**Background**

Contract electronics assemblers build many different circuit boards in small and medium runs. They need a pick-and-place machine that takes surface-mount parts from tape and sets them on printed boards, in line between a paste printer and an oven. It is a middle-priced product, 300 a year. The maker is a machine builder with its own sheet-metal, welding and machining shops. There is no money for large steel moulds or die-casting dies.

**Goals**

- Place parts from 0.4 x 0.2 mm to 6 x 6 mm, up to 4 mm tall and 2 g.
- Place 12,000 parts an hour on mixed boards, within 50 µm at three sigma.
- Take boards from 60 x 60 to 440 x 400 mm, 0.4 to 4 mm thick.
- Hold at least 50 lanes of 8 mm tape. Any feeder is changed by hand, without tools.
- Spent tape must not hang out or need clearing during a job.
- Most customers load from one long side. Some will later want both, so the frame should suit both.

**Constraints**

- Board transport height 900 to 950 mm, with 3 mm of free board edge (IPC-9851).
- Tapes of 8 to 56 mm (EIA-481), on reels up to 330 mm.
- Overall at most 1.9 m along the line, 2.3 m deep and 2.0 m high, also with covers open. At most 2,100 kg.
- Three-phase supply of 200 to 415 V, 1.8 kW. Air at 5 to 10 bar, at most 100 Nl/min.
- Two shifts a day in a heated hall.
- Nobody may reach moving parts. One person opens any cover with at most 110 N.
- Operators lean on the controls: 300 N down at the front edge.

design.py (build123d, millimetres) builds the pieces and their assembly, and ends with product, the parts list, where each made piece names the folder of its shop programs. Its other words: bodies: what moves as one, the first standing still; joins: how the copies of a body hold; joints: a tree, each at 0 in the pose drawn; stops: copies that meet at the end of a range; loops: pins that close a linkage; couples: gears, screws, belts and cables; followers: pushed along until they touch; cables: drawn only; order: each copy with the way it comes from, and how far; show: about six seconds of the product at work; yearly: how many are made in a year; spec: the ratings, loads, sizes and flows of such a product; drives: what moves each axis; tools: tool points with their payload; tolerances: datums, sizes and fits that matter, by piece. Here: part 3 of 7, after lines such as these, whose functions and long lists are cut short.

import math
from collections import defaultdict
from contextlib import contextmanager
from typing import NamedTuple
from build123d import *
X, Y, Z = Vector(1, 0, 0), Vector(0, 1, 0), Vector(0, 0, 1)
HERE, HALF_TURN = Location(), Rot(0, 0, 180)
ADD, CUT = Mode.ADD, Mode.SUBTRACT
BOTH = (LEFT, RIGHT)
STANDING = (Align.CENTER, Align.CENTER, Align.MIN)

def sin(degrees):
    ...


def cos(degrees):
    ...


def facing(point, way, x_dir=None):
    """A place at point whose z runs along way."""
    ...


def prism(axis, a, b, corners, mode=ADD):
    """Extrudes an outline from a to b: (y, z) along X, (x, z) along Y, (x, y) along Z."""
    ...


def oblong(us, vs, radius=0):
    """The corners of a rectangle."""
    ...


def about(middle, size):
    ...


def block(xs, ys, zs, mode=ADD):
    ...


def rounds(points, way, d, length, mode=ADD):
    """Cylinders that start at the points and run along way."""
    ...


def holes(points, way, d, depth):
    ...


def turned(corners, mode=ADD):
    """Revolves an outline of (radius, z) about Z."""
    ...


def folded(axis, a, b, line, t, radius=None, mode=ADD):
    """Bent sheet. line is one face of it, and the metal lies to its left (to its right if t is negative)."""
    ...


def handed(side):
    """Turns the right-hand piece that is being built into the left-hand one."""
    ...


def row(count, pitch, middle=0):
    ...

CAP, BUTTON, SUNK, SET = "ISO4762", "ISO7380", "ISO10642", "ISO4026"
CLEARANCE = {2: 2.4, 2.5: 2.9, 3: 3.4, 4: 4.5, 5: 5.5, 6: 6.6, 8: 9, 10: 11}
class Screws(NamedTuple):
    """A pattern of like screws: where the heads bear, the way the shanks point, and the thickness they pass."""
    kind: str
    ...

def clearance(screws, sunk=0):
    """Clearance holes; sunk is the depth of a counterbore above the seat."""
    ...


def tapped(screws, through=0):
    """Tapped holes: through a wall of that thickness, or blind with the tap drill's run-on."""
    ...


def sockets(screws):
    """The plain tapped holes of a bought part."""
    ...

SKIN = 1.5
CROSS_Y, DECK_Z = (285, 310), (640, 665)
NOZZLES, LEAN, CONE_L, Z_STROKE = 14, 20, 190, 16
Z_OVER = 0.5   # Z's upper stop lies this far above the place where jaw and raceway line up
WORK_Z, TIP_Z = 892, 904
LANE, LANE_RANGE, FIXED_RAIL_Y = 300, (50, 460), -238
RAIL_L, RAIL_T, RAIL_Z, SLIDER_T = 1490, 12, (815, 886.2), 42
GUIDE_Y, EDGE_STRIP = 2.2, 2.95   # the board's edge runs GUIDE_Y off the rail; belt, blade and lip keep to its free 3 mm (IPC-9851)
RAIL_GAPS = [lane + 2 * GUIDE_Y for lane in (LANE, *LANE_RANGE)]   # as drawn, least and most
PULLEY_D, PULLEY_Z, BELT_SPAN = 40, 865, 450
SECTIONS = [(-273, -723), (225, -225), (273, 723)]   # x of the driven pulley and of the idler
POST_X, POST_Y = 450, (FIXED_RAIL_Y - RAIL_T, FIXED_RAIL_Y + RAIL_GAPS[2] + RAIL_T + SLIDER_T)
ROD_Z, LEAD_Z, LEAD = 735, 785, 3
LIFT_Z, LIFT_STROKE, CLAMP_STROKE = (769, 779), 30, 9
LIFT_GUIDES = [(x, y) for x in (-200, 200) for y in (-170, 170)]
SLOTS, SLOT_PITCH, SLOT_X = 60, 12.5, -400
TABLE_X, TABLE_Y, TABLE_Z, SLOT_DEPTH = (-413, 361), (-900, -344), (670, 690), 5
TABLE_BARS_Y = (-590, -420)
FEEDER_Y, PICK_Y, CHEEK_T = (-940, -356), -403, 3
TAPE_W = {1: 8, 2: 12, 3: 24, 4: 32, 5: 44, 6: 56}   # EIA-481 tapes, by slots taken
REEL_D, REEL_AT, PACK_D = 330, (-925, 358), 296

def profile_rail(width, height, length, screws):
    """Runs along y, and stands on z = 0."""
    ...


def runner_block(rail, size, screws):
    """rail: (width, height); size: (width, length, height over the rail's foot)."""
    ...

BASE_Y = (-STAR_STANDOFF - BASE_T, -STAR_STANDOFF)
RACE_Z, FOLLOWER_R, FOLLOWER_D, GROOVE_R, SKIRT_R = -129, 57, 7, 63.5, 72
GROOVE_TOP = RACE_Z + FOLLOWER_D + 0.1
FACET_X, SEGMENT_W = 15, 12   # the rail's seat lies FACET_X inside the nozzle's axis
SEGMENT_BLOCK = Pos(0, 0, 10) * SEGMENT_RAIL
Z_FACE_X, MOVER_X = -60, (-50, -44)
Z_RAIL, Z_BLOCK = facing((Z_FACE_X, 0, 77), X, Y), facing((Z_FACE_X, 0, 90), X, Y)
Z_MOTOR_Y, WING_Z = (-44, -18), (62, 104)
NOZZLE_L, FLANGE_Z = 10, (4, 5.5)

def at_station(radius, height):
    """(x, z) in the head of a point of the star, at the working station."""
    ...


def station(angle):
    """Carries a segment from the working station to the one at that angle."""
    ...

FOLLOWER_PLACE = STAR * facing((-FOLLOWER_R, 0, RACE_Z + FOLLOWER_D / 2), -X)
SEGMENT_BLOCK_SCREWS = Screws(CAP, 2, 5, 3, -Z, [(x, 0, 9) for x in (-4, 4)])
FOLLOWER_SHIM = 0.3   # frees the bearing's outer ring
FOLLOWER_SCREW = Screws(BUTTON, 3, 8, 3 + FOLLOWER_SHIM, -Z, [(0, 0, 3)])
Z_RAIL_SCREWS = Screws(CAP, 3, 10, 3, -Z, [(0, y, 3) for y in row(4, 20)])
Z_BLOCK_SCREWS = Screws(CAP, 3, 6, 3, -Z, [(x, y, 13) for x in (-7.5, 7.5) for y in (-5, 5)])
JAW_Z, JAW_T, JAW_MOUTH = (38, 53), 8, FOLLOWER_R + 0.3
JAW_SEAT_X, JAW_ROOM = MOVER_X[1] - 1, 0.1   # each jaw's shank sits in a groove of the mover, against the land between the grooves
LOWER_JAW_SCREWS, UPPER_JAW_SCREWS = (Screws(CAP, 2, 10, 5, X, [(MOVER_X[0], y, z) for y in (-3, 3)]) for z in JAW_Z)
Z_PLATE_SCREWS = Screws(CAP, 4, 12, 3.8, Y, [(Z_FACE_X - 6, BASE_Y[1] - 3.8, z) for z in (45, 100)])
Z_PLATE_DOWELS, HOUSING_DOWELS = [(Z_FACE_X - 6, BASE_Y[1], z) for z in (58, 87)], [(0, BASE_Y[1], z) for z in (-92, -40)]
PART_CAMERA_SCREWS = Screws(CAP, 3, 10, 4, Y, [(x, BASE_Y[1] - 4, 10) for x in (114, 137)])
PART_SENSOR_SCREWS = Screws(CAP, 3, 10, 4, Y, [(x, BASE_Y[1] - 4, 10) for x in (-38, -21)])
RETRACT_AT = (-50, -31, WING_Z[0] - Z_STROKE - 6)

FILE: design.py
def make_segment_block():
    with BuildPart() as part:
        runner_block((5, 3.6), (12, 16, 6), SEGMENT_BLOCK_SCREWS)
    return part.part


def make_segment_carrier():
    """Holds a nozzle motor on its runner block, with the follower on its outer boss. Its lip lies against the block's reference side."""
    low, high = RACE_Z + 0.6, RACE_Z + FOLLOWER_D - 0.6
    back, boss = FACET_X - 6, FOLLOWER_R - FOLLOWER_SHIM
    with BuildPart() as part:
        prism(Y, *about(0, SEGMENT_W), [(back, 36), (back, 66), (back - 3, 66), (back - 3, 57, 1.6), (at_station(52, high)[0], 57), at_station(boss, high), at_station(boss, low),
                                        (-6.5, at_station(53.65, low)[1], 1.6), (-6.5, 36)])
        block((back - 3, back + 1.5), (SEGMENT_W / 2, SEGMENT_W / 2 + 1), (53, 66))
        holes([(0, 0, 36)], Z, 10, 10)
        clearance(SEGMENT_BLOCK_SCREWS.at(SEGMENT_BLOCK))
        tapped(FOLLOWER_SCREW.at(FOLLOWER_PLACE))
    return part.part


def make_nozzle_motor():
    with BuildPart() as part:
        turned([(2.05, 24), (4.985, 24), (4.985, 45), (4.5, 45.5), (0, 45.5), (0, 41), (2.05, 41)])
    return part.part


def make_nozzle_sleeve():
    with BuildPart() as part:
        turned([(1, 6), (2, 6), (2.5, 6.8), (2.5, 8), (2.15, 8.5), (2.15, NOZZLE_L), (3.5, NOZZLE_L), (3.5, 16), (4.5, 17), (4.5, 23.8), (2, 23.8), (2, 40.8), (1, 40.8)])
    return part.part


def make_nozzle(bore):
    """Its slit socket clips over the sleeve's bead; the changer holds it back by the flange."""
    tip = bore / 2 + 0.4
    with BuildPart() as part:
        turned([(bore / 2, 0), (tip, 0), (2.3, FLANGE_Z[0]), (4.5, FLANGE_Z[0]), (4.5, FLANGE_Z[1]), (3.2, FLANGE_Z[1]), (3.2, NOZZLE_L), (2.5, NOZZLE_L), (2.17, NOZZLE_L - 0.6),
                (2.17, 8.5), (2.52, 8), (2.52, 5.9), (bore / 2, 5.9)])
    return part.part


def make_z_plate():
    """Carries the Z rail and magnets between two stops."""
    with BuildPart() as part:
        block((Z_FACE_X - 12, Z_FACE_X), (BASE_Y[1], 2 - Z_MOTOR_Y[0]), (30, 116))
        for zs in ((WING_Z[1] + Z_OVER, WING_Z[1] + 6), (RETRACT_AT[2], RETRACT_AT[2] + 6)):
            block((Z_FACE_X, MOVER_X[1]), Z_MOTOR_Y, zs)
        holes([RETRACT_AT], Z, 6, 6)   # M6 for the retract cylinder
        holes(Z_PLATE_DOWELS, Y, 5, 10)
        tapped(Z_RAIL_SCREWS.at(Z_RAIL))
        tapped(Z_PLATE_SCREWS)
    return part.part


def make_z_rail():
    with BuildPart() as part:
        profile_rail(9, 6.5, 70, Z_RAIL_SCREWS)
    return part.part


def make_z_block():
    with BuildPart() as part:
        runner_block((9, 6.5), (20, 29, 10), Z_BLOCK_SCREWS)
    return part.part


def make_z_mover():
    with BuildPart() as part:
        half = [(8, JAW_Z[0] - JAW_T / 2 - 2), (8, WING_Z[0], 5), (-Z_MOTOR_Y[0], WING_Z[0]), (-Z_MOTOR_Y[0], WING_Z[1])]
        prism(X, *MOVER_X, half + [(-y, *rest) for y, *rest in half[::-1]])
        for z in JAW_Z:
            block((JAW_SEAT_X, MOVER_X[1]), about(0, 20), about(z, JAW_T), CUT)
        clearance(Z_BLOCK_SCREWS.at(Z_BLOCK), sunk=4)
        clearance(LOWER_JAW_SCREWS)
        clearance(UPPER_JAW_SCREWS)
    return part.part


def jaw_heel(height, z):
    """Where a jaw's leaning face, at that height of the star, runs into its level shank."""
    return at_station((at_station(0, height)[1] - z) / sin(LEAN), height)


def make_lower_jaw():
    """Fills the gap in the raceway, and carries the follower that stands there."""
    low, high = JAW_Z[0] - JAW_T / 2 + JAW_ROOM, JAW_Z[0] + JAW_T / 2
    with BuildPart() as part:
        prism(Y, *about(0, SEGMENT_W), [at_station(JAW_MOUTH, RACE_Z), at_station(JAW_MOUTH, RACE_Z - 3), (-28, low), (JAW_SEAT_X, low), (JAW_SEAT_X, high), jaw_heel(RACE_Z, high)])
        tapped(LOWER_JAW_SCREWS)
    return part.part


def make_upper_jaw():
    """Drives the follower down, and gives the placing force."""
    low, high = JAW_Z[1] - JAW_T / 2, JAW_Z[1] + JAW_T / 2 - JAW_ROOM
    with BuildPart() as part:
        prism(Y, *about(0, SEGMENT_W), [(JAW_SEAT_X, low), (JAW_SEAT_X, high), jaw_heel(GROOVE_TOP + 3, high), at_station(JAW_MOUTH, GROOVE_TOP + 3), at_station(JAW_MOUTH, GROOVE_TOP), jaw_heel(GROOVE_TOP, low)])
        tapped(UPPER_JAW_SCREWS)
    return part.part


def make_block(xs, ys, zs):
    with BuildPart() as part:
        block(xs, ys, zs)
    return part.part


def make_retract_cylinder():
    """Air holds its rod in, and its spring lifts Z when the air is dumped."""
    with BuildPart() as part:
        turned([(0, -21), (4.5, -21), (4.5, 0), (3, 0), (3, 5.5), (0, 5.5)])
    return part.part


def make_part_camera():
    """Looks along the axis of the nozzle opposite the working station, from 12 beyond its tip."""
    window = station(180) * Pos(0, 0, -12)
    far, near = [(point.X, point.Z) for point in ((window * Pos(x, 0, 0)).position for x in (-20, 38))]
    with BuildPart() as part:
        prism(Y, BASE_Y[1], 20, [(near[0], 2), (far[0], 2), far, near])
        holes([window.position], -window.z_axis.direction, 22, 3)
        sockets(PART_CAMERA_SCREWS)
    return part.part


def make_part_sensor():
    """A fork. Its band of light crosses under the raised nozzle, from 0.5 above the tip to 3 below."""
    low = -4
    with BuildPart() as part:
        prism(Z, low, 17, oblong((-44, -15), (BASE_Y[1], 10), 2))
        prism(Z, low, 2, [(-20, BASE_Y[1]), (32, BASE_Y[1], 2), (32, 6, 2), (24, 6, 2), (24, -60, 2), (-20, -60)])
        for xs in ((-16, -15), (24, 25)):
            block(xs, about(0, 3), (low + 1, 0.5), CUT)
        sockets(PART_SENSOR_SCREWS)
    return part.part


# ================================================================ conveyor

FIXED_RAIL, MOVING_RAIL = Pos(0, FIXED_RAIL_Y, 0), Pos(0, FIXED_RAIL_Y + RAIL_GAPS[0], 0) * HALF_TURN   # a rail is drawn from its inner face
POST_PLACES = [Pos(side * POST_X, POST_Y[0], 0) for side in BOTH] + [Pos(side * POST_X, POST_Y[1], 0) * HALF_TURN for side in BOTH]
POST_T, ROD_D, ROD_SEAT = 20, 20, 6
HOME_AT = (18, -0.5, 758)
POST_FOOT_SCREWS = Screws(CAP, 8, 30, 15, -Z, [(x, 22, DECK_Z[1] + 15) for x in (-22, 22)])
POST_RAIL_SCREWS = Screws(CAP, 6, 30, POST_T, Y, [(x, -POST_T, 832) for x in (-20, 20)])
SLIDER_SCREWS = Screws(CAP, 6, 45, SLIDER_T - 7, Y, [(x, 7 - SLIDER_T, 832) for x in (-20, 20)])
ROD_SCREW = Screws(CAP, 8, 30, POST_T - ROD_SEAT, Y, [(0, -POST_T, ROD_Z)])
LEAD_NUT_SCREWS = Screws(CAP, 4, 16, 6, -Y, [(x, 6, LEAD_Z) for x in (-16, 16)])
STEPPER_SCREWS = Screws(CAP, 3, 12, 8, -Z, [(x, y, 8) for x in about(0, 31) for y in about(0, 31)])   # NEMA 17
WIDTH_MOTOR_SCREWS = Screws(CAP, 3, 20, 16, -Z, [(x, y, 16) for x, y, _ in STEPPER_SCREWS.seats])
WIDTH_MOTOR_PLACE = facing((0, -POST_T, LEAD_Z), Y, X)
WIDTH_PULLEY_D, WIDTH_BELT_Y = 25.5, (-285, -276)
LIP_SCREWS = Screws(BUTTON, 3, 16, WORK_Z + 2 - RAIL_Z[1], -Z, [(x, -RAIL_T / 2, WORK_Z + 2) for x in (-180, 0, 180)])
EDGE_GUIDE_SCREWS = Screws(SUNK, 3, 16, WORK_Z - RAIL_Z[1], -Z, [(side * x, -RAIL_T / 2, WORK_Z) for side in BOTH for x in (400, 690)])
CLAMP_PINS = [(x, 4, 868) for x in (-100, 100)]
CLAMP_Y, CLAMP_TOP = (GUIDE_Y + EDGE_STRIP - 1, GUIDE_Y + EDGE_STRIP), WORK_Z - CLAMP_STROKE
CLAMP_FOOT = LIFT_Z[1] + LIFT_STROKE - CLAMP_STROKE   # the blade reaches the lip, so any board of 0.3 to 4.5 ends the lift
SENSOR_X, SENSOR_SCREW = (-340, 60, 660), Screws(CAP, 4, 25, 18, -Y, [(0, 18, 828)])
MAGAZINE_SCREWS = Screws(CAP, 4, 40, 30, Y, [(x, -RAIL_T - 30, 841) for x in (-205, -55)])
MAGAZINE_Y, MAGAZINE_TOP, CHANGER_STROKE = (-RAIL_T - 30, -RAIL_T), TIP_Z - Z_STROKE + FLANGE_Z[1] + 0.1, 4
POCKETS = [(x, y, MAGAZINE_TOP) for x in row(10, 13.5, -130) for y in row(2, 13.5, sum(MAGAZINE_Y) / 2)]
PLATE_PINS = [(x, sum(MAGAZINE_Y) / 2, MAGAZINE_TOP) for x in (-207, -53)]
CHANGER_AT = (-150, MAGAZINE_Y[0] - 6.5, 880)   # the cylinder's rear end
CHANGER_SCREWS = Screws(CAP, 3, 20, 13, Y, [(CHANGER_AT[0] + x, MAGAZINE_Y[0] - 13, CHANGER_AT[2] - 8) for x in (6, 22)])
DOG_SCREW = Screws(BUTTON, 3, 6, 1, -Z, [(CHANGER_AT[0] + 35, CHANGER_AT[1], MAGAZINE_TOP + 1)])
REJECT_SCREWS = Screws(BUTTON, 4, 8, SKIN, Y, [(x, -RAIL_T - SKIN, 880) for x in (-32, 40)])
UP_CAMERA_SCREWS = Screws(BUTTON, 4, 10, 3, Y, [(x, -RAIL_T - 3, 841) for x in (82, 178)])
LIFT_BUSH_SCREWS = Screws(CAP, 4, 12, 6, -Z, [(x, y, 6) for x in about(0, 31) for y in about(0, 22)])   # LMH16
LIFT_CYLINDER_SCREWS = Screws(CAP, 6, 20, 10, -Z, [(x, y, DECK_Z[1] + 10) for x in about(0, 64) for y in about(0, 32)])   # ISO 15552 flange, size 32
BELT_GUARD_SCREW = Screws(BUTTON, 4, 8, 2 * SKIN, Y, [(0, -POST_T - 2 * SKIN, 754)])
LIFT_ROD_SCREWS = Screws(BUTTON, 6, 20, 10, -Z, [(x, y, LIFT_Z[1]) for x, y in [(0, 0), *LIFT_GUIDES]])
SUPPORT_PINS = [(x, FIXED_RAIL_Y + 25) for x in (-60, 20, 110)]


def pulley_place(x, y=0):
    return facing((x, y, PULLEY_Z), Y, X)


def idler_screw(x):
    return Screws(CAP, 5, 16, 5, -Y, [(x, 6, PULLEY_Z)])


def make_conveyor_post():
    """Holds a guide rod and a lead screw's bearing; the front pair carry the fixed rail."""
    with BuildPart() as part:
        block(about(0, 70), (-POST_T, 0), (DECK_Z[1], 845))
        block(about(0, 70), (0, 40), (DECK_Z[1], DECK_Z[1] + 15))
        holes([(0, 0, ROD_Z)], -Y, ROD_D, ROD_SEAT)
        holes([(0, 0, LEAD_Z)], -Y, 21.99, 7)   # 608 bearing, N7
        holes([(0, 0, LEAD_Z)], -Y, 18, POST_T)
        holes([(0, -POST_T, LEAD_Z)], Y, 22.4, 2.5)
        for screws in (POST_FOOT_SCREWS, POST_RAIL_SCREWS, ROD_SCREW):
            clearance(screws)
        clearance(WIDTH_MOTOR_SCREWS.at(WIDTH_MOTOR_PLACE), sunk=5)
        tapped(BELT_GUARD_SCREW)
        holes([(HOME_AT[0], 0, HOME_AT[2])], -Y, 6.6, POST_T)
    return part.part


def make_home_sensor():
    """Sees the slider at the widest lane."""
    with BuildPart() as part:
        rounds([HOME_AT], -Y, 6.5, 30)
    return part.part


def make_guide_rod():
    with BuildPart() as part:
        rounds([(0, POST_Y[0] - ROD_SEAT, ROD_Z)], Y, ROD_D, POST_Y[1] - POST_Y[0] + 2 * ROD_SEAT)
        tapped(ROD_SCREW.at(Pos(0, POST_Y[0], 0)))
        tapped(ROD_SCREW.at(Pos(0, POST_Y[1], 0) * HALF_TURN))
    return part.part


def make_lead_screw():
    with BuildPart() as part:
        rounds([(0, POST_Y[0], LEAD_Z)], Y, 12, POST_Y[1] - POST_Y[0])
        rounds([(0, POST_Y[0] - 44, LEAD_Z)], Y, 8.008, POST_Y[1] - POST_Y[0] + 88)   # 608 bearings, m5
    return part.part


def make_lead_nut():
    with BuildPart() as part:
        rounds([(0, 0, LEAD_Z)], Y, 42, 6)
        rounds([(0, 0, LEAD_Z)], -Y, 22, 24)
        holes([(0, 6, LEAD_Z)], -Y, 12.1, 30)
        clearance(LEAD_NUT_SCREWS)
    return part.part


def make_slider():
    """Carries one end of the moving rail."""
    with BuildPart() as part:
        prism(Y, -SLIDER_T, 0, [(-24, 712, 10), (24, 712, 10), (35, 845, 5), (-35, 845, 5)])
        holes([(0, 0, ROD_Z)], -Y, 31.97, SLIDER_T)   # LM20UU
        holes([(0, 0, LEAD_Z)], -Y, 22.4, SLIDER_T)
        clearance(SLIDER_SCREWS, sunk=8)
        tapped(LEAD_NUT_SCREWS)
    return part.part


COLLAR_Y = FIXED_RAIL_Y + RAIL_GAPS[1] + RAIL_T
COLLAR_SCREW = Screws(SET, 6, 8, 0, -Z, [(0, COLLAR_Y - 7, ROD_Z + ROD_D / 2 + 8)])


def make_stop_collar():
    """Ends the moving rail's way at the narrowest lane."""
    with BuildPart() as part:
        rounds([(0, COLLAR_Y, ROD_Z)], -Y, 32, 14)
        holes([(0, COLLAR_Y, ROD_Z)], -Y, ROD_D + 0.04, 14)
        holes(COLLAR_SCREW.seats, -Z, 6, 10)
    return part.part


WIDTH_PULLEY_SCREW = Screws(SET, 4, 6, 0, -Z, [(0, -290, LEAD_Z + 10)])


def make_width_pulley():
    front, rear = WIDTH_BELT_Y[0] - 0.3, WIDTH_BELT_Y[1] + 0.3
    with BuildPart() as part:
        rounds([(0, front, LEAD_Z)], Y, WIDTH_PULLEY_D, rear - front)
        rounds([(0, front - 1, LEAD_Z), (0, rear, LEAD_Z)], Y, WIDTH_PULLEY_D + 3, 1)
        rounds([(0, front - 9, LEAD_Z)], Y, 20, 8)
        holes([(0, front - 9, LEAD_Z)], Y, 8.03, 22)
        holes(WIDTH_PULLEY_SCREW.seats, -Z, 4, 7)
    return part.part


def make_belt(span, pulley_d, ys, z, thickness):
    with BuildPart() as part:
        with BuildSketch(Plane.XZ.offset(-ys[0])) as loop:
            with Locations((0, z)):
                SlotCenterToCenter(span, pulley_d + 2 * thickness)
                SlotCenterToCenter(span, pulley_d, mode=CUT)
        extrude(loop.sketch, ys[1] - ys[0], dir=Y)
    return part.part


def make_belt_guard():
    """Covers the width belt and its pulleys."""
    face, end = POST_Y[0] - POST_T - SKIN, POST_X + 35
    with BuildPart() as part:
        folded(X, -end, end, [(face, 746), (face, LEAD_Z - 19), (face - 26, LEAD_Z - 19), (face - 26, LEAD_Z + 18), (face - 2, LEAD_Z + 18)], SKIN)
        for side in BOTH:
            folded(Z, LEAD_Z - 16, LEAD_Z + 15, [(side * (end - 5), face - 26), (side * (end + 3), face - 26), (side * (end + 3), face - 2)], -side * SKIN)
        for place in POST_PLACES[:2]:
            clearance(BELT_GUARD_SCREW.at(place))
    return part.part


def make_belt_guard_back():
    face = POST_Y[0] - POST_T
    with BuildPart() as part:
        prism(Y, face - SKIN, face, oblong(about(0, 2 * POST_X + 80), (746, LEAD_Z + 20), 3))
        holes([(side * POST_X, face, LEAD_Z) for side in BOTH], -Y, 12, SKIN)
        for place in POST_PLACES[:2]:
            clearance(BELT_GUARD_SCREW.at(place))
    return part.part


def make_stepper(screws, bore):
    """NEMA 17."""
    with BuildPart() as part:
        prism(Z, -40, 0, oblong(about(0, 42), about(0, 42), 5))
        rounds([(0, 0, 0)], Z, 22, 2)
        holes([(0, 0, 2)], -Z, bore, 36)
        sockets(screws)
    return part.part


def make_motor_shaft():
    with BuildPart() as part:
        rounds([(0, 0, -33.9)], Z, 5, 33.9 + 26)
    return part.part


def make_conveyor_rail():
    """Three ledges carry the belts' upper runs, and two skids a short board from belt to belt."""
    ledge_top = PULLEY_Z + PULLEY_D / 2 - 0.1
    with BuildPart() as part:
        block(about(0, RAIL_L), (-RAIL_T, 0), RAIL_Z)
        for driven, idler in SECTIONS:
            middle = (driven + idler) / 2
            block(about(middle, BELT_SPAN - 60), (0, 4), (875 if middle else 850, ledge_top))
            rounds([(idler, 0, PULLEY_Z)], Y, 8, 1)
            holes([(idler, 1, PULLEY_Z)], -Y, 5, RAIL_T + 1)   # M5
            holes([(driven, 0, PULLEY_Z)], -Y, 22.4, RAIL_T)
            clearance(STEPPER_SCREWS.at(pulley_place(driven, -RAIL_T)), sunk=4)
        for side in BOTH:
            block(about(side * (SECTIONS[1][0] + SECTIONS[2][0]) / 2, 28), (0, 4), (ledge_top - 0.9, ledge_top + 0.9))
        holes(CLAMP_PINS, -Y, 4, RAIL_T + 4)   # M4
        for side in BOTH:
            tapped(POST_RAIL_SCREWS.at(Pos(side * POST_X, -RAIL_T, 0)), through=RAIL_T)
        tapped(REJECT_SCREWS)
        for screws in (MAGAZINE_SCREWS, UP_CAMERA_SCREWS, *[SENSOR_SCREW.at(Pos(x, 0, 0)) for x in SENSOR_X]):
            tapped(screws, through=RAIL_T)
        tapped(LIP_SCREWS)
        tapped(EDGE_GUIDE_SCREWS)
    return part.part


def make_edge_guide():
    """Reaches over the belts, and guides the board's edge."""
    with BuildPart() as part:
        block(about(0, RAIL_L), (GUIDE_Y - 14, GUIDE_Y), (RAIL_Z[1], WORK_Z))
        clearance(LIP_SCREWS)
        clearance(EDGE_GUIDE_SCREWS)
    return part.part


PULLEY_SCREW = Screws(SET, 3, 5, 0, -X, [(7.5, 0, 10)])


def make_drive_pulley():
    r = PULLEY_D / 2
    with BuildPart() as part:
        turned([(2.5, 0.5), (r, 0.5), (r, 4.2), (r + 0.7, 4.2), (r + 0.7, CLAMP_Y[1]), (8, CLAMP_Y[1]), (8, 13.5), (7.5, 14), (2.5, 14)])
        holes([(8, 0, 10)], -X, 3, 6.5)   # M3
    return part.part


def make_idler_pulley():
    r = PULLEY_D / 2
    with BuildPart() as part:
        turned([(8.3, 0.3), (r, 0.3), (r, 4.2), (r + 0.7, 4.2), (r + 0.7, CLAMP_Y[1]), (11, CLAMP_Y[1]), (11, 7), (7, 7), (7, 6), (7.995, 6), (7.995, 0.6)])   # 625 bearing, N7
    return part.part


def make_clamp_lip():
    """The board is pressed up against it, so its top face always lies at the same height."""
    with BuildPart() as part:
        prism(Z, WORK_Z, WORK_Z + 2, oblong(about(0, 490), (-RAIL_T, CLAMP_Y[1]), 1.5))
        clearance(LIP_SCREWS)
    return part.part


def make_clamp_blade():
    """The lift table pushes its legs up."""
    half = [(190, CLAMP_TOP, 2), (190, 850, 2), (162, 850, 3), (162, CLAMP_FOOT, 3), (138, CLAMP_FOOT, 3), (138, 850, 3)]
    with BuildPart() as part:
        prism(Y, *CLAMP_Y, half + [(-x, z, r) for x, z, r in half[::-1]])
        with BuildSketch(Plane.XZ.offset(-CLAMP_Y[0])) as slots:
            with Locations(*[(x, z - CLAMP_STROKE / 2 - 0.35) for x, _, z in CLAMP_PINS]):
                SlotCenterToCenter(CLAMP_STROKE + 0.3, 5.4, rotation=90)
        extrude(slots.sketch, CLAMP_Y[1] - CLAMP_Y[0], dir=Y, mode=CUT)
    return part.part


def make_board_sensor():
    with BuildPart() as part:
        block(about(0, 22), (0, 18), (820, 838))
        holes([(0, 13, 838)], -Z, 6, 2)
        clearance(SENSOR_SCREW)
    return part.part


def make_nozzle_magazine():
    """The head sets a nozzle down in a pocket, on its flange."""
    with BuildPart() as part:
        block((-215, -45), MAGAZINE_Y, (833, MAGAZINE_TOP))
        holes(POCKETS, -Z, 9.5, FLANGE_Z[1] - FLANGE_Z[0] + 0.1)
        holes(POCKETS, -Z, 5.5, FLANGE_Z[1] + 1.5)
        tapped(Screws(CAP, 4, 7, 0, -Z, PLATE_PINS))
        clearance(MAGAZINE_SCREWS)
        tapped(CHANGER_SCREWS)
    return part.part


def make_lock_plate():
    """Drawn open. Slid along, its keyholes close over the flanges, and the rising sleeve pulls out of its nozzle."""
    ear = about(DOG_SCREW.seats[0][0], 14)
    with BuildPart() as part:
        prism(Z, MAGAZINE_TOP, MAGAZINE_TOP + 1, [(-219, MAGAZINE_Y[0], 2), (ear[0], MAGAZINE_Y[0], 2), (ear[0], MAGAZINE_Y[0] - 13, 2), (ear[1], MAGAZINE_Y[0] - 13, 2), (ear[1], MAGAZINE_Y[0], 2),
                                                  (-46, MAGAZINE_Y[0], 2), (-46, MAGAZINE_Y[1] - 0.5, 2), (-219, MAGAZINE_Y[1] - 0.5, 2)])
        with BuildSketch(Plane.XY.offset(MAGAZINE_TOP)) as slots:
            for points, width in ((POCKETS, 6.8), (PLATE_PINS, 5.3)):
                with Locations(*[(x - CHANGER_STROKE / 2, y) for x, y, _ in points]):
                    SlotCenterToCenter(CHANGER_STROKE, width)
        extrude(slots.sketch, 1, mode=CUT)
        holes(POCKETS, Z, 9.6, 1)
        clearance(DOG_SCREW)
    return part.part


def make_changer_cylinder():
    x, y, z = CHANGER_AT
    with BuildPart() as part:
        prism(X, x, x + 28, oblong(about(y, 13), (z - 12, z + 7), 1))
        holes([(x + 12, y, z)], X, 6.1, 6 + CHANGER_STROKE)
        holes([(x + 12, y, z)], X, 3.1, 16)
        clearance(CHANGER_SCREWS)
    return part.part


def make_changer_rod():
    x, y, z = CHANGER_AT
    with BuildPart() as part:
        rounds([(x + 12, y, z)], X, 6, 6)
        rounds([(x + 12, y, z)], X, 3, 20)
        block(about(DOG_SCREW.seats[0][0], 8), about(y, 10), (z - 4, MAGAZINE_TOP))
        sockets(DOG_SCREW)
    return part.part


def make_reject_bin():
    back, front = -RAIL_T, -RAIL_T - 50
    with BuildPart() as part:
        folded(X, -21, 29, [(front, 890), (front, 862), (back, 862), (back, 890)], SKIN)
        folded(Y, front + 3.5, back - 3.5, [(-25, 890), (-25, 862), (33, 862), (33, 890)], SKIN)
        block((-40, 48), (back - SKIN, back), (872, 890))
        clearance(REJECT_SCREWS)
    return part.part


def make_upward_camera():
    with BuildPart() as part:
        prism(Z, 815, 888, oblong((90, 170), (-RAIL_T - 78, -RAIL_T), 3))
        block((75, 185), (-RAIL_T - 3, -RAIL_T), (832, 850))
        with Locations((130, -RAIL_T - 39, 858)):
            Cone(14, 35, 30, align=STANDING, mode=CUT)
        clearance(UP_CAMERA_SCREWS)
    return part.part


def make_lift_table():
    with BuildPart() as part:
        prism(Z, *LIFT_Z, oblong(about(0, 490), (FIXED_RAIL_Y - 6, FIXED_RAIL_Y + RAIL_GAPS[2] + 6), 10))
        clearance(LIFT_ROD_SCREWS)
    return part.part


def make_lift_rod():
    with BuildPart() as part:
        rounds([(0, 0, LIFT_Z[0])], -Z, 16, 170)
        tapped(LIFT_ROD_SCREWS._replace(seats=LIFT_ROD_SCREWS.seats[:1]))
    return part.part


def make_lift_bush():
    with BuildPart() as part:
        prism(Z, 0, 6, oblong(about(0, 48), about(0, 34), 10))
        rounds([(0, 0, 0)], -Z, 28, 31)
        holes([(0, 0, 6)], -Z, 16.04, 37)
        clearance(LIFT_BUSH_SCREWS)
    return part.part


def make_lift_cylinder():
    with BuildPart() as part:
        prism(Z, DECK_Z[1], DECK_Z[1] + 10, oblong(about(0, 80), about(0, 47), 3))
        prism(Z, DECK_Z[1], DECK_Z[1] + 89, oblong(about(0, 47), about(0, 47), 6))
        holes([(0, 0, DECK_Z[1] + 16)], Z, 32.1, 10 + LIFT_STROKE + 5)
        holes([(0, 0, DECK_Z[1] + 16)], Z, 12.1, 73)
        clearance(LIFT_CYLINDER_SCREWS)
    return part.part


def make_lift_piston():
    with BuildPart() as part:
        turned([(0, DECK_Z[1] + 16), (16, DECK_Z[1] + 16), (16, DECK_Z[1] + 26), (6, DECK_Z[1] + 26), (6, LIFT_Z[0]), (0, LIFT_Z[0])])
        sockets(LIFT_ROD_SCREWS)
    return part.part


def make_support_pin():
    top = CLAMP_TOP - CLAMP_FOOT
    with BuildPart() as part:
        turned([(0, 0), (10, 0), (10, 14), (3, 17), (3, top - 12), (1, top), (0, top)])
    return part.part


# ================================================================ feeder table, feeders and tape cutter

# The fixed table: it stays on the frame, each feeder comes out by itself, and the reel cart comes off alone
TABLE_SCREWS = Screws(CAP, 6, 60, 50, Z, [(SLOT_X + 8 + k * SLOT_PITCH, 0, TABLE_Z[0] - 50) for k in (2, 21, 38, 57)])
LUG_X, LUG_Y, LUG_T = (-432, -380), -870, 4
TABLE_LUG_SCREWS = Screws(BUTTON, 5, 12, LUG_T, Z, [(x, LUG_Y + 22, TABLE_Z[0] - LUG_T) for x in (-404, -389)])
STOP_BAR_SCREWS = Screws(CAP, 5, 30, 20, Z, [(SLOT_X + 8 + k * SLOT_PITCH, TABLE_Y[1] - 6, TABLE_Z[0]) for k in (1, 20, 39, 58)])
CHEEK_X, TAB_Z, LINK_Z = (0.25, 0.25 + CHEEK_T), 704, (740, 830)
FEEDER_PIN_AT, FIN_Y, FIN_TOP = (7.75, FEEDER_Y[1], 838), (-860, -420), 897
LATCH_Y, LATCH_T, LATCH_SET, LATCH_LIFT = TABLE_Y[0] - 16, 0.8, 0.35, 0.8   # a finger presses with 14 N on its seated hook, and with 31 N as that passes
LATCH_SCREWS = Screws(BUTTON, 4, 16, 6 + LATCH_T, Z, [(x, TABLE_Y[0] + 8, TABLE_Z[0] - 6 - LATCH_T) for x in row(8, 8 * SLOT_PITCH, SLOT_X + 8 + 29 * SLOT_PITCH)])
COMB_Y, COMB_Z = (-826, -804), (893.5, 901.5)
COMB_SCREWS = Screws(SUNK, 3, 16, COMB_Z[1] - COMB_Z[0], Z, [(x, COMB_Y[1] - 7, COMB_Z[0]) for x in row(5, 14 * SLOT_PITCH, SLOT_X + 8 + 29 * SLOT_PITCH)])
TAPE_X = 4.05   # every tape's left edge; its holes lie 1.75 from it (EIA-481)
SPROCKET_AT, SPROCKET_X, SPROCKET_TEETH, TAPE_PITCH = (-383, 865.2), about(TAPE_X + 1.75, 0.8), 40, 4
TRACK_Y, TRACK_Z = (-640, PICK_Y + 5), (872, WORK_Z - 1.3)
# By slots taken: the channel's depth under the tape, the pick window's length, and the pockets' depth and pitch in the tape that is loaded
CHANNEL, WINDOW_L = {1: 3, 2: 7, 3: 8, 4: 8, 5: 8, 6: 8}, {1: 6, 2: 10, 3: 20, 4: 28, 5: 36, 6: 44}
POCKET_DEPTH, POCKET_PITCH = {1: 0, 2: 4, 3: 4, 4: 4, 5: 4, 6: 4}, {3: 16, 4: 24, 5: 32, 6: 40}
NOSE_FRONT = [(FEEDER_Y[0], 803, 3), (-924, 808, 8.5), (-920, 842, 3), (-902, 850, 8.5), (-902, 884, 3), (-865, WORK_Z)]
MOUTH_Z, TAPE_T, COVER_T, EMPTY_TAPE_Y = 730, 0.8, 0.5, -335
LAMP_Y, LAMP_LEADS_Z, LAMP_GROOVE_Z = (-905, -902), (863, 866), (850, 868)
PEEL_Y, PEEL_Z, PEEL_LEADS_Z = (-733, -700), (868, 891), (869, 870.5)
NOSE_SCREWS = Screws(SUNK, 3, 10, CHEEK_T, X, [(CHEEK_X[0], -915, 765), (CHEEK_X[0], -765, 876)])
TRACK_SCREWS = Screws(SUNK, 3, 10, CHEEK_T + COVER_T, X, [(CHEEK_X[0], y, TRACK_Z[0] + 5) for y in (-610, -470)])
PEEL_SCREWS = Screws(SUNK, 3, 8, CHEEK_T, X, [(CHEEK_X[0], y, 882) for y in (-725, -708)])
FEED_MOTOR_SCREWS = Screws(SUNK, 3, 8, CHEEK_T, X, [(CHEEK_X[0], y, 812) for y in (-440, -378)])
FEED_MOTOR_Y = -425   # where its leads start
SPROCKET_SCREW = Screws(BUTTON, 2.5, 4, 0.8, X, [(SPROCKET_X[0], *SPROCKET_AT)])
TABLE_MIDDLE = SLOT_X + SLOTS * SLOT_PITCH / 2
LINK_PLACES = [Pos(x, 0, 0) for x in row(2, SLOTS * SLOT_PITCH / 2, TABLE_MIDDLE)]
LINK_L, LINK_Y = 366, (FEEDER_Y[1] - 8, FEEDER_Y[1])
LINK_SCREWS = Screws(BUTTON, 3, 16, 12, -Y, [(x, TABLE_Y[1], sum(LINK_Z) / 2) for x in (-150, 150)])
DUCT_SCREWS = Screws(BUTTON, 4, 8, SKIN, -Z, [(x, 5 - CROSS_Y[1], DECK_Z[1] + SKIN) for x in row(4, 245, TABLE_MIDDLE)])
CUT_Z, CUT_STROKE = 605, 30
BLADE_Z, BLADE_HALF, BLADE_TIP_Y, BLADE_RAKE, BLADE_BEVEL = (CUT_Z + 0.05, CUT_Z + 4.05), 410, -343, 2.4, 30

ANVIL_HALF, ANVIL_Y, ANVIL_H, WASHER_T = BLADE_HALF + 22, (-CROSS_Y[1] - 20, -CROSS_Y[1]), 24, 1.6
GUIDE_Z = (sum(BLADE_Z) - TABLE_Z[0] + 50, TABLE_Z[0] - 50)
GUIDE_SCREWS = Screws(CAP, 8, 40, GUIDE_Z[1] - GUIDE_Z[0], Z, [(x, 0, GUIDE_Z[0]) for x in about(TABLE_MIDDLE, 2 * BLADE_HALF + 22)])
LID_STUDS = Screws(CAP, 5, 8, 0, Y, [(x, -CROSS_Y[1], 584) for x in about(TABLE_MIDDLE, 2 * ANVIL_HALF + 16)])
LID_SCREWS = Screws(BUTTON, 5, 8, SKIN, Y, LID_STUDS.along(-45 - SKIN))
ANVIL_SCREWS = Screws(CAP, 6, 45, CROSS_Y[1] - CROSS_Y[0] + WASHER_T, -Y, [(x, WASHER_T - CROSS_Y[0], CUT_Z - ANVIL_H / 2) for x in row(4, 220, TABLE_MIDDLE)])
CUTTER_SCREWS = Screws(CAP, 6, 60, 50, Z, [(TABLE_MIDDLE + x, 0, TABLE_Z[0] - 100) for x in (-15, 15)])
BLADE_SCREWS = Screws(BUTTON, 5, 12, 4, -Z, [(TABLE_MIDDLE + x, -396, BLADE_Z[1]) for x in (-35, 35)])
CHUTE_TOP, CHUTE_SLOPE, CHUTE_L = 530, 44, 470
CHUTE_HALF, CHUTE_TAPER, CHUTE_WALL = 385, 11, 60
CHUTE_PLACE = Pos(TABLE_MIDDLE, -CROSS_Y[1], CHUTE_TOP) * Rot(CHUTE_SLOPE, 0, 0)
CHUTE_SCREWS = Screws(BUTTON, 5, 12, SKIN, Y, [(x, -CROSS_Y[1] - SKIN, CHUTE_TOP + 25) for x in row(3, 280, TABLE_MIDDLE)])
CUTTER_GUARD_SCREWS = Screws(BUTTON, 5, 12, SKIN, Y, [(x, -CROSS_Y[1] - SKIN, z) for x in about(TABLE_MIDDLE, 2 * CHUTE_HALF + 34) for z in (512, 545)])
CUTTER_COVER_X, CUTTER_COVER_Y = CHUTE_HALF + 5.5, TABLE_BARS_Y[1] + 6
CUTTER_COVER_SCREWS = Screws(BUTTON, 5, 12, SKIN, Z, [(x, -4, GUIDE_Z[1] - SKIN) for x in about(TABLE_MIDDLE, 540)])


def slot_x(slot):
    return SLOT_X + slot * SLOT_PITCH


def feeder_right(slots):
    return slots * SLOT_PITCH - CHEEK_X[0]


def tape_xs(slots):
    return TAPE_X, TAPE_X + TAPE_W[slots]


def pocket_xs(slots):
    """The room for a tape's pockets. From 32 mm a tape has a row of holes along its right edge too (EIA-481)."""
    left, right = tape_xs(slots)
    return (left + 2.95, right - 0.6) if TAPE_W[slots] < 32 else (left + 4, right - 4)


def track_right(slots):
    return min(feeder_right(slots), tape_xs(slots)[1] + 2.7)


def cheek_xs():
    """The middle of each slot's cheek."""
    return [slot_x(k) + sum(CHEEK_X) / 2 for k in range(SLOTS)]


def make_feeder_table():
    """One slot for each 8 mm lane."""
    floor = TABLE_Z[1] - SLOT_DEPTH
    with BuildPart() as part:
        block(TABLE_X, TABLE_Y, TABLE_Z)
        with BuildSketch(Plane.XY.offset(floor)) as slots:
            with Locations(*[(x, (TABLE_Y[0] - 10 + FEEDER_Y[1] + 4) / 2) for x in cheek_xs()]):
                SlotOverall(FEEDER_Y[1] + 14 - TABLE_Y[0], CHEEK_T + 0.3, rotation=90)
        extrude(slots.sketch, SLOT_DEPTH, mode=CUT)
        tapped(LATCH_SCREWS)
        tapped(TABLE_LUG_SCREWS)
        for y in TABLE_BARS_Y:
            tapped(TABLE_SCREWS.at(Pos(0, y, 0)))
        clearance(STOP_BAR_SCREWS)
    return part.part


def make_table_lug():
    """The eye under the table's left end, for a lashing strap or an earthing lead."""
    top, foot = TABLE_Z[0], TABLE_Z[0] - 58
    with BuildPart() as part:
        folded(X, *LUG_X, [(LUG_Y + 32, top), (LUG_Y, top), (LUG_Y, foot)], LUG_T)
        prism(Y, LUG_Y, LUG_Y + LUG_T, [(LUG_X[0], foot), (LUG_X[0] + 26, foot), (LUG_X[0], foot + 12)], CUT)
        holes([(LUG_X[1] - 15, LUG_Y, foot + 17)], Y, 14, LUG_T)
        clearance(TABLE_LUG_SCREWS)
    return part.part


def make_stop_bar():
    """Two countersunk holes for each slot: the reamed upper one takes the feeder's pin, 53 under the pick point"""
    thickness = TABLE_Y[1] - FEEDER_Y[1]
    with BuildPart() as part:
        block(TABLE_X, (FEEDER_Y[1], TABLE_Y[1]), (TABLE_Z[1], TABLE_Z[1] + 160))
        for d, mouth, points in ((6.1, 10, [(x, FEEDER_Y[1], TAB_Z) for x in cheek_xs()]), (5, 8, [Vector(FEEDER_PIN_AT) + X * slot_x(k) for k in range(SLOTS)])):
            holes(points, Y, d, thickness)
            with Locations(*[facing(point, Y) for point in points]):
                Cone(mouth / 2, 0, mouth / 2, align=STANDING, mode=CUT)
        tapped(STOP_BAR_SCREWS)
        for place in LINK_PLACES:
            clearance(LINK_SCREWS.at(place))
    return part.part


def make_latch_comb():
    """One spring finger for each slot. The edge of its window bears on the hook's ramp, and draws the feeder down and onto the stop bar"""
    xs, zs = cheek_xs(), (TABLE_Z[0] - LATCH_T, TABLE_Z[0])
    with BuildPart() as part:
        with BuildSketch(Plane.XY.offset(zs[0])) as comb:
            with Locations(((xs[0] + xs[-1]) / 2, TABLE_Y[0] + 8)):
                Rectangle(SLOTS * SLOT_PITCH, 16)
            with Locations(*[(x, LATCH_Y + 7) for x in xs]):
                RectangleRounded(SLOT_PITCH - 2, 22, 1.5)
                RectangleRounded(4, 14, 0.4, mode=CUT)
        extrude(comb.sketch, LATCH_T)
        clearance(LATCH_SCREWS)
    return part.part


def make_latch_bar():
    xs = cheek_xs()
    with BuildPart() as part:
        block(about((xs[0] + xs[-1]) / 2, SLOTS * SLOT_PITCH), (TABLE_Y[0], TABLE_Y[0] + 16), (TABLE_Z[0] - LATCH_T - 6, TABLE_Z[0] - LATCH_T))
        clearance(LATCH_SCREWS)
    return part.part


def make_guide_comb():
    """Keeps each feeder upright by its fin as it slides in"""
    front, rear = COMB_Y
    with BuildPart() as part:
        block((TABLE_X[0] + 4, TABLE_X[1] - 4), COMB_Y, COMB_Z)
        with BuildSketch(Plane.XY.offset(COMB_Z[0])) as slots:
            with Locations(*[(x, 0) for x in cheek_xs()]):
                Polygon((-5, front), (5, front), (2, front + 9), (2, rear), (-2, rear), (-2, front + 9), align=None)
        extrude(slots.sketch, FIN_TOP + 1 - COMB_Z[0], mode=CUT)
        clearance(COMB_SCREWS)
    return part.part


def make_feeder_link():
    """Faces the feed motors' pick-ups across 2 mm"""
    with BuildPart() as part:
        block(about(0, LINK_L), LINK_Y, LINK_Z)
        sockets(LINK_SCREWS)
    return part.part


def make_tape_duct():
    """Turns the empty tapes down to the cutter"""
    back, top = EMPTY_TAPE_Y + 3, WORK_Z + 1.5
    with BuildPart() as part:
        folded(X, *about(TABLE_MIDDLE, 770), [(back - 31, top), (back - 17, top), (back, top - 17), (back, DECK_Z[1]), (12 - CROSS_Y[1], DECK_Z[1])], SKIN)
        clearance(DUCT_SCREWS)
    return part.part


def make_feeder_cheek():
    """The backbone of a feeder of any width. It stands in a slot, with a pointed tab in the stop bar; its hook snaps under a latch finger, and a firm pull frees it."""
    floor, (front, rear), under = TABLE_Z[1] - SLOT_DEPTH, FEEDER_Y, TABLE_Z[0] - LATCH_T
    fin = [(FIN_Y[0], WORK_Z), (FIN_Y[0] + 10, FIN_TOP), (FIN_Y[1] - 10, FIN_TOP), (FIN_Y[1], WORK_Z)]
    notch = [(rear, LINK_Z[1] + 4), (rear - 9, LINK_Z[1] + 4, 3), (rear - 9, LINK_Z[0] - 5, 3), (rear, LINK_Z[0] - 5)]
    tab = [(rear, TAB_Z + 2.6), (rear + 6, TAB_Z + 2.6), (rear + 10, TAB_Z + 0.8), (rear + 10, TAB_Z - 0.8), (rear + 6, TAB_Z - 2.6), (rear, TAB_Z - 2.6)]
    peak = LATCH_Y + LATCH_LIFT - LATCH_SET
    hook = [(LATCH_Y - 10, floor, 3), (LATCH_Y - 10, under - 1, 2), (LATCH_Y - 1 - LATCH_SET, under - 1), (peak, under + LATCH_LIFT), (peak + 1, under + LATCH_LIFT), (peak + 8, under - 2),
            (peak + 8, under - 8, 2), (front + 4, under - 8, 4)]
    with BuildPart() as part:
        prism(X, *CHEEK_X, [(front, floor), *NOSE_FRONT, *fin, (rear, WORK_Z, 6), *notch, *tab, (rear, floor + 2), (rear - 6, floor), *hook])
        prism(X, *CHEEK_X, [(-790, 715, 12), (-385, 715, 12), (-385, 790, 12), (-470, 790, 12), (-470, 860, 12), (-650, 860, 12)], CUT)
        for screws in (NOSE_SCREWS, TRACK_SCREWS._replace(grip=CHEEK_T), FEED_MOTOR_SCREWS, PEEL_SCREWS):
            clearance(screws)
    return part.part


def make_feeder_nose(slots):
    """The handle end. The tape runs up beneath it, and the peeled film gathers in its hollow."""
    xs = (CHEEK_X[1], feeder_right(slots))
    with BuildPart() as part:
        prism(X, *xs, [(FEEDER_Y[0], MOUTH_Z), *NOSE_FRONT, (-735, WORK_Z, 3), (-735, 869, 3), (-888, 869, 11), (-888, 758, 11), (-790, 840, 3), (-785, 817, 3), (-890, MOUTH_Z, 20)])
        block((xs[0], xs[0] + 0.6), (FEEDER_Y[0], -877), LAMP_GROOVE_Z, CUT)   # for the lamp's flat leads
        tapped(NOSE_SCREWS, through=9 * (slots == 1))
    return part.part


def make_tape_track(slots):
    """Two ledges carry the tape's edges to the pick point, and its pockets hang in the channel between them. The end is cut away over sprocket and motor"""
    left, right, edge, (low, top) = CHEEK_X[1] + COVER_T, track_right(slots), tape_xs(slots)[1] + 0.3, TRACK_Z
    with BuildPart() as part:
        block((left, right), TRACK_Y, TRACK_Z)
        if right > edge:
            block((edge, right), TRACK_Y, (top, WORK_Z - 0.1))
        block(pocket_xs(slots), TRACK_Y, (top - CHANNEL[slots], top), CUT)
        block((left, right), (PICK_Y - 12, TRACK_Y[1]), (low, low + 6), CUT)
        prism(Z, low, top - 2.7, oblong((left - 6, pocket_xs(1)[0]), (PICK_Y - 12, TRACK_Y[1] + 6), 3), CUT)
        tapped(TRACK_SCREWS, through=(right - left) * (slots < 3))
    return part.part


def make_tape_cover(slots):
    """Keeps the tape on the sprocket. The film is peeled back over the edge of its pick window"""
    inner, right, zs = CHEEK_X[1] + COVER_T, track_right(slots), (WORK_Z, WORK_Z + COVER_T)
    with BuildPart() as part:
        folded(Y, TRACK_Y[0], PICK_Y - 13, [(inner, TRACK_Z[0]), (inner, WORK_Z), (right, WORK_Z)], COVER_T)
        prism(Z, *zs, [(inner + 1, PICK_Y - 14), (right, PICK_Y - 14), (right, -370), (CHEEK_X[0], -370), (CHEEK_X[0], PICK_Y - 11), (inner + 1, PICK_Y - 11)])
        block(pocket_xs(slots), about(PICK_Y, WINDOW_L[slots]), zs, CUT)
        block(about(sum(SPROCKET_X) / 2, 1.5), about(SPROCKET_AT[0], 14), zs, CUT)
        holes(TRACK_SCREWS.along(CHEEK_T), X, CLEARANCE[3], COVER_T)
    return part.part


def make_peel_drive(slots):
    with BuildPart() as part:
        prism(X, CHEEK_X[1], tape_xs(slots)[1], oblong(PEEL_Y, PEEL_Z, 0.5))
        sockets(PEEL_SCREWS)
    return part.part


def make_tape_mouth(slots):
    left, right = tape_xs(slots)
    ys = (FEEDER_Y[0] - 1, FEEDER_Y[0])
    with BuildPart() as part:
        block((CHEEK_X[0], feeder_right(slots)), ys, (TABLE_Z[1] - 2, MOUTH_Z + 6))
        block((left - 1, right + 1), ys, (TABLE_Z[1] - 2, MOUTH_Z - 2), CUT)
    return part.part


def make_feed_motor():
    """Motor, worm, wheel, encoder and pick-up coil in one flat case, whose head stands beside the sprocket"""
    head, right, (_, rear, z) = SPROCKET_X[1] + 0.5, feeder_right(1) - 0.25, FEEDER_PIN_AT
    with BuildPart() as part:
        prism(X, CHEEK_X[1], right, [(-455, 800, 4), (-366, 800, 4), (-366, z - 6), (rear, z - 6), (rear, z + 5), (-366, z + 5), (-369, 835), (FEED_MOTOR_Y + 12, 835),
                                     (FEED_MOTOR_Y + 12, 871), (FEED_MOTOR_Y, 871), (FEED_MOTOR_Y, 835), (-455, 835, 4)])
        prism(X, head, right, [(-406, 830), (-366, 830), (-366, 877, 8), (-406, 877, 6)])
        holes([(head, *SPROCKET_AT)], X, 10.1, 4.6)
        holes([FEEDER_PIN_AT], -Y, 5, 7)
        sockets(FEED_MOTOR_SCREWS)
    return part.part


def make_feeder_pin():
    with BuildPart() as part:
        turned([(0, -7), (2.1, -7), (2.505, -6.6), (2.505, 0), (2.49, 0), (2.49, 5.5), (0.7, 10), (0, 10)])
    return part.part


def make_feed_output():
    y, z = SPROCKET_AT
    with BuildPart() as part:
        rounds([(SPROCKET_X[1], y, z)], X, 10, 5)
        rounds([(SPROCKET_X[1], y, z)], -X, 4, 0.7)
        block(SPROCKET_X, about(y, 5), (z + 1.6, z + 3), CUT)
        holes(SPROCKET_SCREW.seats, X, 2.5, SPROCKET_SCREW.thread_end)
    return part.part


def make_sprocket():
    """One tooth for each 4 mm hole of the tape"""
    y, z = SPROCKET_AT
    root = SPROCKET_TEETH * TAPE_PITCH / math.pi / 2
    tooth = [(root, -1.35), (root + 1.4, -0.7), (root + 1.4, 0.7), (root, 1.35)]   # enters the 1.5 mm hole of EIA-481
    with BuildPart() as part:
        prism(X, *SPROCKET_X, [(y + r * cos(k * 360 / SPROCKET_TEETH + a), z + r * sin(k * 360 / SPROCKET_TEETH + a)) for k in range(SPROCKET_TEETH) for r, a in tooth])
        holes([(SPROCKET_X[0], y, z)], X, 4.1, 0.8)
        block(SPROCKET_X, about(y, 5), (z + 1.65, z + 3))
    return part.part


def make_reel(slots):
    left, right = tape_xs(slots)
    y, z = REEL_AT
    with BuildPart() as part:
        rounds([(left - 1.7, y, z), (right + 0.2, y, z)], X, REEL_D, 1.5)
        for angle in range(15, 375, 60):
            prism(X, left - 2, right + 2, [(y + r * cos(angle + a), z + r * sin(angle + a)) for r, a in ((58, -21), (146, -26), (146, 0), (146, 26), (58, 21))], CUT)
        rounds([(left - 0.2, y, z)], X, 100, right - left + 0.4)
        holes([(left - 1.7, y, z)], X, 13, right - left + 4)
    return part.part


def make_tape(slots):
    """The pack on the reel, and the run through the feeder, over the sprocket and down to the cutter."""
    xs, (y, z), top, front = tape_xs(slots), REEL_AT, TRACK_Z[1] + TAPE_T, REEL_AT[0] - PACK_D / 2 - 0.5
    keel, depth = (pocket_xs(slots)[0] + 0.4, pocket_xs(slots)[1] - 0.4), POCKET_DEPTH[slots]
    knee, mouth, sweep = 470, (-1016, 713), 500

    def run(width, a, b):
        """The layer from a to b under the tape's face."""
        folded(X, *width, [(front + a, z - 8 + a), (front + a, knee, sweep - b), (mouth[0] + a, mouth[1] - a, 60 - b), (-885, mouth[1] - a, 60 + a), (-668, top - a, 60 - b),
                           (EMPTY_TAPE_Y + TAPE_T - a, top - a, 27 - b), (EMPTY_TAPE_Y + TAPE_T - a, CUT_Z + 7 + a)], a - b)

    with BuildPart() as part:
        run(xs, 0, TAPE_T)
        if depth:
            run(keel, TAPE_T / 2, TAPE_T + depth)
        block(about(sum(SPROCKET_X) / 2, 1.5), about(SPROCKET_AT[0], 18), (top - 2, top + 1), CUT)
        rounds([(xs[0], y, z)], X, PACK_D, xs[1] - xs[0])
        holes([(xs[0], y, z)], X, 100, xs[1] - xs[0])
        if slots in POCKET_PITCH:
            pitch, lean = POCKET_PITCH[slots], math.atan2(mouth[0] - front, mouth[1] - knee)
            centre = Pos(sum(keel) / 2, front + sweep, knee - sweep * math.tan(lean / 2))
            with Locations(*[centre * Rot(-math.degrees(min(s / sweep, lean)), 0, 0) * Pos(0, -sweep, max(s - sweep * lean, 0)) for s in range(pitch // 2, 255, pitch)]):
                Box(keel[1] - keel[0] - 3, 2 * depth - 1, 0.7 * pitch, mode=CUT)
    return part.part


def make_cutter_anvil():
    """Its ground top is pushed up against the guides' tongues before its screws are tightened in the wall's wide holes, which leaves a shear gap of 0.05"""
    with BuildPart() as part:
        block(about(TABLE_MIDDLE, 2 * ANVIL_HALF), ANVIL_Y, (CUT_Z - ANVIL_H, CUT_Z))
        tapped(ANVIL_SCREWS, through=ANVIL_Y[1] - ANVIL_Y[0])
    return part.part


def make_cutter_blade():
    """Its raked edge shears the tapes one after another, with some 550 N; its two wings run in the guides"""
    fall, run = BLADE_HALF * math.tan(math.radians(BLADE_RAKE)), 5 / math.tan(math.radians(BLADE_BEVEL))
    half = [(BLADE_HALF, BLADE_TIP_Y - fall), (BLADE_HALF, -480, 3), (BLADE_HALF - 25, -480, 3), (BLADE_HALF - 25, -404, 12)]
    with BuildPart() as bevel:
        prism(X, -BLADE_HALF - 20, BLADE_HALF + 20, [(0, 0), (30, 0), (30, 5), (-run, 5)])
    with BuildPart() as part:
        prism(Z, *BLADE_Z, [(TABLE_MIDDLE, BLADE_TIP_Y), *[(TABLE_MIDDLE + x, *rest) for x, *rest in half], *[(TABLE_MIDDLE - x, *rest) for x, *rest in half[::-1]]])
        for side in BOTH:
            add(Pos(TABLE_MIDDLE, BLADE_TIP_Y, BLADE_Z[0]) * Rot(0, 0, side * BLADE_RAKE) * bevel.part, mode=CUT)
        clearance(BLADE_SCREWS)
    return part.part


def make_blade_guide():
    """Keeps the blade square when the tapes lie to one side. Its tongue carries the slot's faces on over the anvil"""
    edge, start, end, (low, high) = TABLE_MIDDLE + BLADE_HALF, TABLE_BARS_Y[0] - 15, ANVIL_Y[0] - 7, (CUT_Z, sum(BLADE_Z) - CUT_Z)
    with BuildPart() as part:
        block((edge - 18, edge + 22), (start, end), GUIDE_Z)
        block((edge - 18, edge + 0.2), (start, end), (low, high), CUT)
        prism(X, edge + 0.2, edge + 22, [(end, GUIDE_Z[0]), (end, low, 6), (ANVIL_Y[1] - 4, low), (ANVIL_Y[1] - 4, high), (end, high, 6), (end, GUIDE_Z[1]), (end - 1, GUIDE_Z[1]), (end - 1, GUIDE_Z[0])])
        for y in TABLE_BARS_Y:
            clearance(GUIDE_SCREWS._replace(seats=GUIDE_SCREWS.seats[1:]).at(Pos(0, y, 0)))
    return part.part


def make_cutter_fence():
    """Closes the cutter's end above the blade"""
    with BuildPart() as part:
        block(about(0, 3), (TABLE_BARS_Y[1] + 15, -CROSS_Y[1]), (BLADE_Z[1] + 2, TABLE_Z[0] - 1))
    return part.part


def make_cutter_guard(side):
    """Closes the cutter's end below the blade, between chute, lid and cross wall"""
    x, wall, lid = CHUTE_HALF + SKIN, -CROSS_Y[1], LID_SCREWS.seats[0].Y + SKIN + 0.5
    under_lid = lambda run: tuple((CHUTE_PLACE * Pos(0, run, CHUTE_WALL - 0.5)).position)[1:]
    with BuildPart() as part:
        folded(Z, 500, 560, [(x + 26, wall), (x, wall), (x, wall - 8)], SKIN)
        prism(X, x, x + SKIN, [(wall - 4, 500), (wall - 28, 500, 3), under_lid(-36), (lid, under_lid(-4.6)[1]), (lid, CUT_Z - 2), (ANVIL_Y[0] - 0.5, CUT_Z - 2),
                               (ANVIL_Y[0] - 0.5, CUT_Z - ANVIL_H - 2), (wall - 4, CUT_Z - ANVIL_H - 2)])
        clearance(CUTTER_GUARD_SCREWS.at(Pos(-TABLE_MIDDLE, 0, 0)))
        handed(side)
    return part.part


def make_cutter_cover():
    """Hangs from the table bar down to the chute's lid, so that no finger gets behind the blade or the cylinder's yoke"""
    half, face, top, skirt, back = CUTTER_COVER_X, CUTTER_COVER_Y, GUIDE_Z[1], 495, -359
    screws = CUTTER_COVER_SCREWS.at(Pos(-TABLE_MIDDLE, TABLE_BARS_Y[1], 0))
    over_lid = lambda y: CHUTE_TOP + (y + CROSS_Y[1]) * math.tan(math.radians(CHUTE_SLOPE)) + (CHUTE_WALL + SKIN) / cos(CHUTE_SLOPE) + 4
    with BuildPart() as part:
        folded(Z, skirt, CUT_Z - 3, [(-half, back), (-half, face), (half, face), (half, back)], SKIN)
        block((9 - half, half - 9), (face, face + SKIN), (CUT_Z - 3, top - 4))
        for x, _, _ in screws.seats:
            folded(X, *about(x, 60), [(face + SKIN, top - 10), (face + SKIN, top), (face - 20, top)], SKIN)
        prism(X, -half, half, [(-380, skirt), (back, skirt), (back, over_lid(back)), (-380, over_lid(-380))], CUT)
        block((10 - half, half - 10), (face, face + SKIN), (skirt, over_lid(face + SKIN)), CUT)
        block(about(0, 114), (face, face + SKIN), (top - 53, top), CUT)   # the cylinder fills this notch
        clearance(screws)
    return part.part


def make_cutter_cylinder():
    with BuildPart() as part:
        prism(Y, -510, -405, oblong(about(TABLE_MIDDLE, 110), (TABLE_Z[0] - 100, TABLE_Z[0] - 50), 3))
        rods = [(TABLE_MIDDLE + x, -505, 588) for x in (-36, 36)]
        holes(rods, Y, 16.1, 100)
        holes(rods, Y, 32.1, 10 + CUT_STROKE)
        clearance(CUTTER_SCREWS.at(Pos(0, TABLE_BARS_Y[1], 0)))
    return part.part


def make_cutter_slide():
    with BuildPart() as part:
        block(about(TABLE_MIDDLE, 106), (-403, -389), (572, BLADE_Z[0]))
        rods = [(TABLE_MIDDLE + x, -505, 588) for x in (-36, 36)]
        rounds(rods, Y, 16, 103)
        rounds(rods, Y, 32, 10)
        sockets(BLADE_SCREWS)
    return part.part


def make_waste_chute():
    """Narrows from the cutter down to the drawer."""
    top, taper = CHUTE_HALF, CHUTE_TAPER
    bottom = top - (CHUTE_L - 30) * math.tan(math.radians(taper))
    with BuildPart() as wall:
        folded(Y, -(CHUTE_L - 30) / cos(taper), 0, [(-12, 0), (0, 0), (0, CHUTE_WALL)], SKIN)
    with BuildPart() as part:
        folded(X, 20 - top, top - 20, [(-20, 0), (0, 0), (42 * sin(CHUTE_SLOPE), 42 * cos(CHUTE_SLOPE))], SKIN)
        half = [(top - 20, -15), (top - 8, -28.5), (bottom - 8, -CHUTE_L + 1.5)]
        prism(Z, 0, SKIN, half + [(-x, y) for x, y in half[::-1]])
        add(Pos(top, -30, 0) * Rot(0, 0, -taper) * wall.part)
        add((Pos(top, -30, 0) * Rot(0, 0, -taper) * wall.part).mirror(Plane.YZ))
        clearance(CHUTE_SCREWS.at(CHUTE_PLACE.inverse()))
    return part.part
